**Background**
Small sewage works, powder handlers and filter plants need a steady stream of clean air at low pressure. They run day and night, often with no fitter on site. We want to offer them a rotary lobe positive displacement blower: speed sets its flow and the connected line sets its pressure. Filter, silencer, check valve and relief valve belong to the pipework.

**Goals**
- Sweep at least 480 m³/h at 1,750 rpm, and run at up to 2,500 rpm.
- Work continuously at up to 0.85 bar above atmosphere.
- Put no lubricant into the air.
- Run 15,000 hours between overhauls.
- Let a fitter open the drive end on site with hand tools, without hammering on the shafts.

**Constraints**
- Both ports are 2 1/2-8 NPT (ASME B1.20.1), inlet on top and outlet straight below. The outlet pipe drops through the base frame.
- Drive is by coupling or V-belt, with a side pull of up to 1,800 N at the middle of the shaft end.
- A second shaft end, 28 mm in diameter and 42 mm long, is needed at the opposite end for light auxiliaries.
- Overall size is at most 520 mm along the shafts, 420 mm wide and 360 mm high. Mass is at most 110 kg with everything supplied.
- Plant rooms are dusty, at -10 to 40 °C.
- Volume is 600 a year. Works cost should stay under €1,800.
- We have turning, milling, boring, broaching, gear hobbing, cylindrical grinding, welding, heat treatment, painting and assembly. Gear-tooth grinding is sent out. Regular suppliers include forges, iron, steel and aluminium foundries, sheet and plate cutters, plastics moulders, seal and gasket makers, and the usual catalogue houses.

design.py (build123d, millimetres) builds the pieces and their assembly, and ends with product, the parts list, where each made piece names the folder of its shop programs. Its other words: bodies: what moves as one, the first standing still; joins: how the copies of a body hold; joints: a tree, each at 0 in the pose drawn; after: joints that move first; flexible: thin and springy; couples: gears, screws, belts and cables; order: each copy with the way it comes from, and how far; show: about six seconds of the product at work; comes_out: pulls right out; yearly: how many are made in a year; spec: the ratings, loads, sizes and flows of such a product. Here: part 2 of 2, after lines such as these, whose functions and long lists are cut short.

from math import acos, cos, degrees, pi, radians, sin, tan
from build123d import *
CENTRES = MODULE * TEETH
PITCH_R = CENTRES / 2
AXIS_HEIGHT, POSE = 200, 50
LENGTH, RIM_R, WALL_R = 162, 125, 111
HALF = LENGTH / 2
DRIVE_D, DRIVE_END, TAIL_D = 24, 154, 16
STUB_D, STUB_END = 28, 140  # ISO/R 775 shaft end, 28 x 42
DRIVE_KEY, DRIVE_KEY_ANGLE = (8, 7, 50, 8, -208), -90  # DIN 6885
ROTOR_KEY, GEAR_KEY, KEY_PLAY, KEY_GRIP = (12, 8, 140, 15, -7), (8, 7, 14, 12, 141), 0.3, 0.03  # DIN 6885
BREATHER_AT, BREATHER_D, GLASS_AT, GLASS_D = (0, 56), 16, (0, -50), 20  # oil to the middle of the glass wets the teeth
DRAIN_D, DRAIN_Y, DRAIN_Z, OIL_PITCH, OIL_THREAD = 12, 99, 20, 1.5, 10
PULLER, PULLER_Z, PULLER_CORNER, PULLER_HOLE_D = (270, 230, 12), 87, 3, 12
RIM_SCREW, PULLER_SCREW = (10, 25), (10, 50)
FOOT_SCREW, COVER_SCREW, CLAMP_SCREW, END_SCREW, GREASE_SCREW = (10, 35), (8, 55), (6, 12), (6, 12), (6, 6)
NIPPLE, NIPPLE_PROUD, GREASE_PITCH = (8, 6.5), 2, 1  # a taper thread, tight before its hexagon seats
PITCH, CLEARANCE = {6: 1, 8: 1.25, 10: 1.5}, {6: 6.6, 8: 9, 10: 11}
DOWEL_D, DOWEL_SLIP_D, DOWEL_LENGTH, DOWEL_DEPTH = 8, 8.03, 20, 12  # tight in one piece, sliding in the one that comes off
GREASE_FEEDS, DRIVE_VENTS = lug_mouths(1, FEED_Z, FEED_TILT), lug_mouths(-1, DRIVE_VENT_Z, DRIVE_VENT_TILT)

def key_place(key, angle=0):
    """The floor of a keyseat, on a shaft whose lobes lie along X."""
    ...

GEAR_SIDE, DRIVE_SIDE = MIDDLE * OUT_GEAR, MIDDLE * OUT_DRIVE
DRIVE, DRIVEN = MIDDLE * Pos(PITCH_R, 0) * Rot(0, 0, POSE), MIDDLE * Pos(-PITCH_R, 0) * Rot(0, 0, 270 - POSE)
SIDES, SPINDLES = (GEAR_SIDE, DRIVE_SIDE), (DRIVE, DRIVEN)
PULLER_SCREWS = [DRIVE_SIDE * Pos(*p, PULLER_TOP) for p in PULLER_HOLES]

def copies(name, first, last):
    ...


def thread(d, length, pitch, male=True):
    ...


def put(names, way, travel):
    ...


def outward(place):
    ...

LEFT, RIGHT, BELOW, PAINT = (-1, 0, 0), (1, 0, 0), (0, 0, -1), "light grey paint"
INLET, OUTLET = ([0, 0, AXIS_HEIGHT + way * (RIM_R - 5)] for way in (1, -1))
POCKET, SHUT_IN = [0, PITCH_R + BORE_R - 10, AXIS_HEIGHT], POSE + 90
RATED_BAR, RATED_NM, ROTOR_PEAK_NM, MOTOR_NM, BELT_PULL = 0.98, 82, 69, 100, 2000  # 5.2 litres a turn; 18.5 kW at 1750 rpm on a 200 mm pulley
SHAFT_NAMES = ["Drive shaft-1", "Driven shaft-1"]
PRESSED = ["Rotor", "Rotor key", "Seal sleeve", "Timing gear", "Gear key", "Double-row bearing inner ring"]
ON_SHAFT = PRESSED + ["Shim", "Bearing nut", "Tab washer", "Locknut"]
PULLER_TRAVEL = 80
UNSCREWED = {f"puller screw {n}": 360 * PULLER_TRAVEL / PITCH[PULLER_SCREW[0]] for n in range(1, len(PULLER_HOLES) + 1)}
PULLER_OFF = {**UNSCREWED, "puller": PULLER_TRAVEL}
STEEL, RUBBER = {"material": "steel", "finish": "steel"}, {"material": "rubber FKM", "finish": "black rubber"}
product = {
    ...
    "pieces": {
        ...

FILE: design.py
        "Gear key": {"bought": "parallel key DIN 6885 A 8x7x14", **STEEL},
        "Drive key": {"bought": "parallel key DIN 6885 A 8x7x50", **STEEL},
        # Each seal also has a steel case and a garter spring
        "Inner lip seal": {"bought": "rotary shaft lip seal DIN 3760 45x62x7 FKM", **RUBBER},

        "Drive lip seal": {"bought": "rotary shaft lip seal DIN 3760 35x47x7 FKM", **RUBBER},
        "Tail lip seal": {"bought": "rotary shaft lip seal DIN 3760 28x47x7 FKM", **RUBBER},
        "Cover lip seal": {"bought": "rotary shaft lip seal DIN 3760 28x40x7 FKM", **RUBBER},
        "Dowel": {"bought": f"ISO2338 {DOWEL_D}x{DOWEL_LENGTH}"},
        "Rim screw": {"bought": "ISO4017 M%dx%d with locking patch" % RIM_SCREW},
        **{name: {"bought": "low head cap screw DIN 7984 M%dx%d with locking patch" % size, **STEEL, "threads": thread(*size, PITCH[size[0]])}
           for name, size in (("Foot screw", FOOT_SCREW), ("End cover screw", END_SCREW))},
        "Puller screw": {"bought": "ISO4017 M%dx%d" % PULLER_SCREW},
        "Cover screw": {"bought": "ISO4762 M%dx%d with locking patch" % COVER_SCREW},
        "Clamp screw": {"bought": "ISO4017 M%dx%d with locking patch" % CLAMP_SCREW},
        "Grease plug": {"bought": "ISO4026 M%dx%d with locking patch" % GREASE_SCREW},
        # Nipple and relief fitting each hold a ball and a spring in their bore
        "Grease nipple": {"bought": "flush grease nipple DIN 3405 M8x1", **STEEL, "threads": thread(*NIPPLE, GREASE_PITCH)},
        "Relief fitting": {"bought": "grease relief fitting M6, opens at 0.2 bar", **STEEL, "threads": thread(*GREASE_SCREW, GREASE_PITCH)},
        # Breather and sight glass come with a sealing ring under the hexagon, and the glass with its pane
        "Breather": {"bought": "breather plug M16x1.5 with splash baffle", **STEEL, "threads": thread(BREATHER_D, OIL_THREAD, OIL_PITCH)},
        "Sight glass": {"bought": "oil sight glass M20x1.5", "material": "brass", "finish": "brass", "threads": thread(GLASS_D, OIL_THREAD, OIL_PITCH)},
        "Drain plug": {"bought": "taper pipe plug DIN 906 M12x1.5", **STEEL, "threads": thread(DRAIN_D, OIL_THREAD, OIL_PITCH)},
    },
    "bodies": {
        "frame": ["Casing-1"],
        "drive rotor": ["Drive shaft-1", *[f"{piece}-1" for piece in ON_SHAFT], "Drive key-1", "Roller bearing inner ring-1", "Circlip-1"],
        "driven rotor": ["Driven shaft-1", *[f"{piece}-2" for piece in ON_SHAFT], "Ball bearing inner ring-1"],
        "puller": ["Puller plate-1"],
        **{name: [f"Puller screw-{n}"] for n, name in enumerate(UNSCREWED, 1)},
    },
    "joins": [
        *[[f"{piece}-{n}", name, "press"] for n, name in enumerate(SHAFT_NAMES, 1) for piece in PRESSED],
        ["Roller bearing inner ring-1", "Drive shaft-1", "press"], ["Ball bearing inner ring-1", "Driven shaft-1", "press"],
        ["Circlip-1", "Drive shaft-1", "snap"], ["Drive key-1", "Drive shaft-1", "press"],
        *[[name, "Casing-1", "press"] for name in copies("Dowel", 1, 4)],
        *[[name, "Gear head plate-1", "press"] for name in copies("Dowel", 5, 6) + copies("Inner lip seal", 1, 2)],
        *[[name, "Drive head plate-1", "press"] for name in copies("Inner lip seal", 3, 4)],
        ["Drive lip seal-1", "Drive end cover-1", "press"], ["Tail lip seal-1", "Drive end cover-1", "press"],
        ["Cover lip seal-1", "Gear cover-1", "press"],
    ],
    "joints": [
        {"name": "drive", "type": "hinge", "on": "frame", "moves": "drive rotor", "at": [0, PITCH_R, AXIS_HEIGHT], "axis": LEFT, "after": PULLER_OFF},
        {"name": "driven", "type": "hinge", "on": "frame", "moves": "driven rotor", "at": [0, -PITCH_R, AXIS_HEIGHT], "axis": LEFT},
        *[{"name": name, "type": "screw", "on": "frame", "moves": name, "at": list(place.position), "axis": LEFT, "pitch": PITCH[PULLER_SCREW[0]],
           "range": [0, UNSCREWED[name]], "comes_out": True} for name, place in zip(UNSCREWED, PULLER_SCREWS)],
        {"name": "puller", "type": "slide", "on": "frame", "moves": "puller", "at": [-HALF - PULLER_Z, PITCH_R, AXIS_HEIGHT], "axis": LEFT,
         "range": [0, PULLER_TRAVEL], "comes_out": True, "after": UNSCREWED},
    ],
    "couples": [{"follows": "driven", "drive": "drive", "ratio": -1, "between": ["Timing gear-2", "Timing gear-1"]}],
    "order": [
        {"put": ["Casing-1"]}, put(copies("Dowel", 1, 2), RIGHT, 20), put(copies("Dowel", 3, 4), LEFT, 20),
        {"group": "gear end", "steps": [{"put": ["Gear head plate-1"]}, put(copies("Inner lip seal", 1, 2) + copies("Dowel", 5, 6), RIGHT, 40)]},
        put(["@gear end"], RIGHT, 30), put(copies("Rim screw", 1, 8), RIGHT, 50),
        put(copies("Foot", 1, 2), RIGHT, 40), put(copies("Foot screw", 1, 4), RIGHT, 80),
        *[step for n, name in enumerate(SHAFT_NAMES, 1) for step in (
            {"group": f"rotor {n}", "steps": [
                {"put": [name]}, put([f"Rotor key-{n}"], outward(SPINDLES[n - 1] * key_place(ROTOR_KEY)), 20), put([f"Rotor-{n}"], LEFT, 330),
                put([f"Seal sleeve-{n}"], LEFT, 170)]},
            put([f"@rotor {n}"], LEFT, 330))],
        {"group": "drive end", "steps": [
            {"put": ["Drive head plate-1"]}, put(copies("Inner lip seal", 3, 4) + copies("Grease plug", 1, 2), LEFT, 60),
            put(copies("Grease nipple", 1, 2), outward(DRIVE_SIDE * GREASE_FEEDS[0]), 20), put(copies("Relief fitting", 1, 2), BELOW, 20)]},
        put(["@drive end"], LEFT, 170), put(copies("Rim screw", 9, 16), LEFT, 80),
        put(copies("Foot", 3, 4), LEFT, 60), put(copies("Foot screw", 5, 8), LEFT, 80),
        put(copies("Shim", 1, 2), RIGHT, 140),
        *[put([f"Double-row bearing inner ring-{n}", f"Double-row bearing outer ring-{n}"], RIGHT, 140) for n in (1, 2)],
        put(copies("Bearing nut", 1, 2), RIGHT, 120), put(copies("Clamp plate", 1, 2), RIGHT, 120), put(copies("Clamp screw", 1, 8), RIGHT, 30),
        *[put([f"{kind} bearing inner ring-1", f"{kind} bearing outer ring-1"], LEFT, 140) for kind in ("Ball", "Roller")], put(["Circlip-1"], LEFT, 120),
        *[step for n in (1, 2) for step in (
            put([f"Gear key-{n}"], outward(SPINDLES[n - 1] * key_place(GEAR_KEY)), 12), put([f"Timing gear-{n}"], RIGHT, 120))],
        put(copies("Tab washer", 1, 2), RIGHT, 100), put(copies("Locknut", 1, 2), RIGHT, 100), put(["Gasket-1"], RIGHT, 130),
        {"group": "gear cover", "steps": [
            {"put": ["Gear cover-1"]}, put(["Cover lip seal-1", "Breather-1", "Sight glass-1"], RIGHT, 30), put(["Drain plug-1"], BELOW, 20)]},
        put(["@gear cover"], RIGHT, 130), put(copies("Cover screw", 1, 8), RIGHT, 80),
        {"group": "end cover", "steps": [{"put": ["Drive end cover-1"]}, put(["Drive lip seal-1", "Tail lip seal-1"], RIGHT, 20)]},
        put(["@end cover"], LEFT, 120), put(copies("End cover screw", 1, 6), LEFT, 30),
        put(["Drive key-1"], outward(DRIVE * key_place(DRIVE_KEY, DRIVE_KEY_ANGLE)), 15),
        put(["Puller plate-1"], LEFT, PULLER_TRAVEL), put(copies("Puller screw", 1, 8), LEFT, 70),
    ],
    "show": [{"move": PULLER_OFF, "seconds": 1.5}, {"move": {"drive": 1080}, "seconds": 5, "steady": True}],

    "spec": {
        "size": [DRIVE_END + LENGTH + STUB_END, CENTRES + 2 * RIM_R, AXIS_HEIGHT + RIM_R],
        "mates": [["Casing-1", "2 1/2 NPT"]],
        "work": [{"drive": "drive", "by": "motor", "out": "driven", "travel": 360, "newtons": 1000 * ROTOR_PEAK_NM, "rated": 1000 * MOTOR_NM}],
        "loads": [{"joint": "drive", "newton_metres": RATED_NM}, {"in": "Casing-1", "bar": RATED_BAR},
                  {"on": "Drive shaft-1", "newtons": BELT_PULL, "way": [0, 1, 0], "at": [DRIVE_KEY[4], PITCH_R, AXIS_HEIGHT]}],
        "flows": [{"of": "air", "bar": 0, "in": INLET, "out": POCKET, "open": {"drive": SHUT_IN - 60}, "shut": {"drive": SHUT_IN}},
                  {"of": "air", "bar": RATED_BAR, "in": POCKET, "out": OUTLET, "open": {"drive": SHUT_IN + 60}, "shut": {"drive": SHUT_IN}}],
    },
}
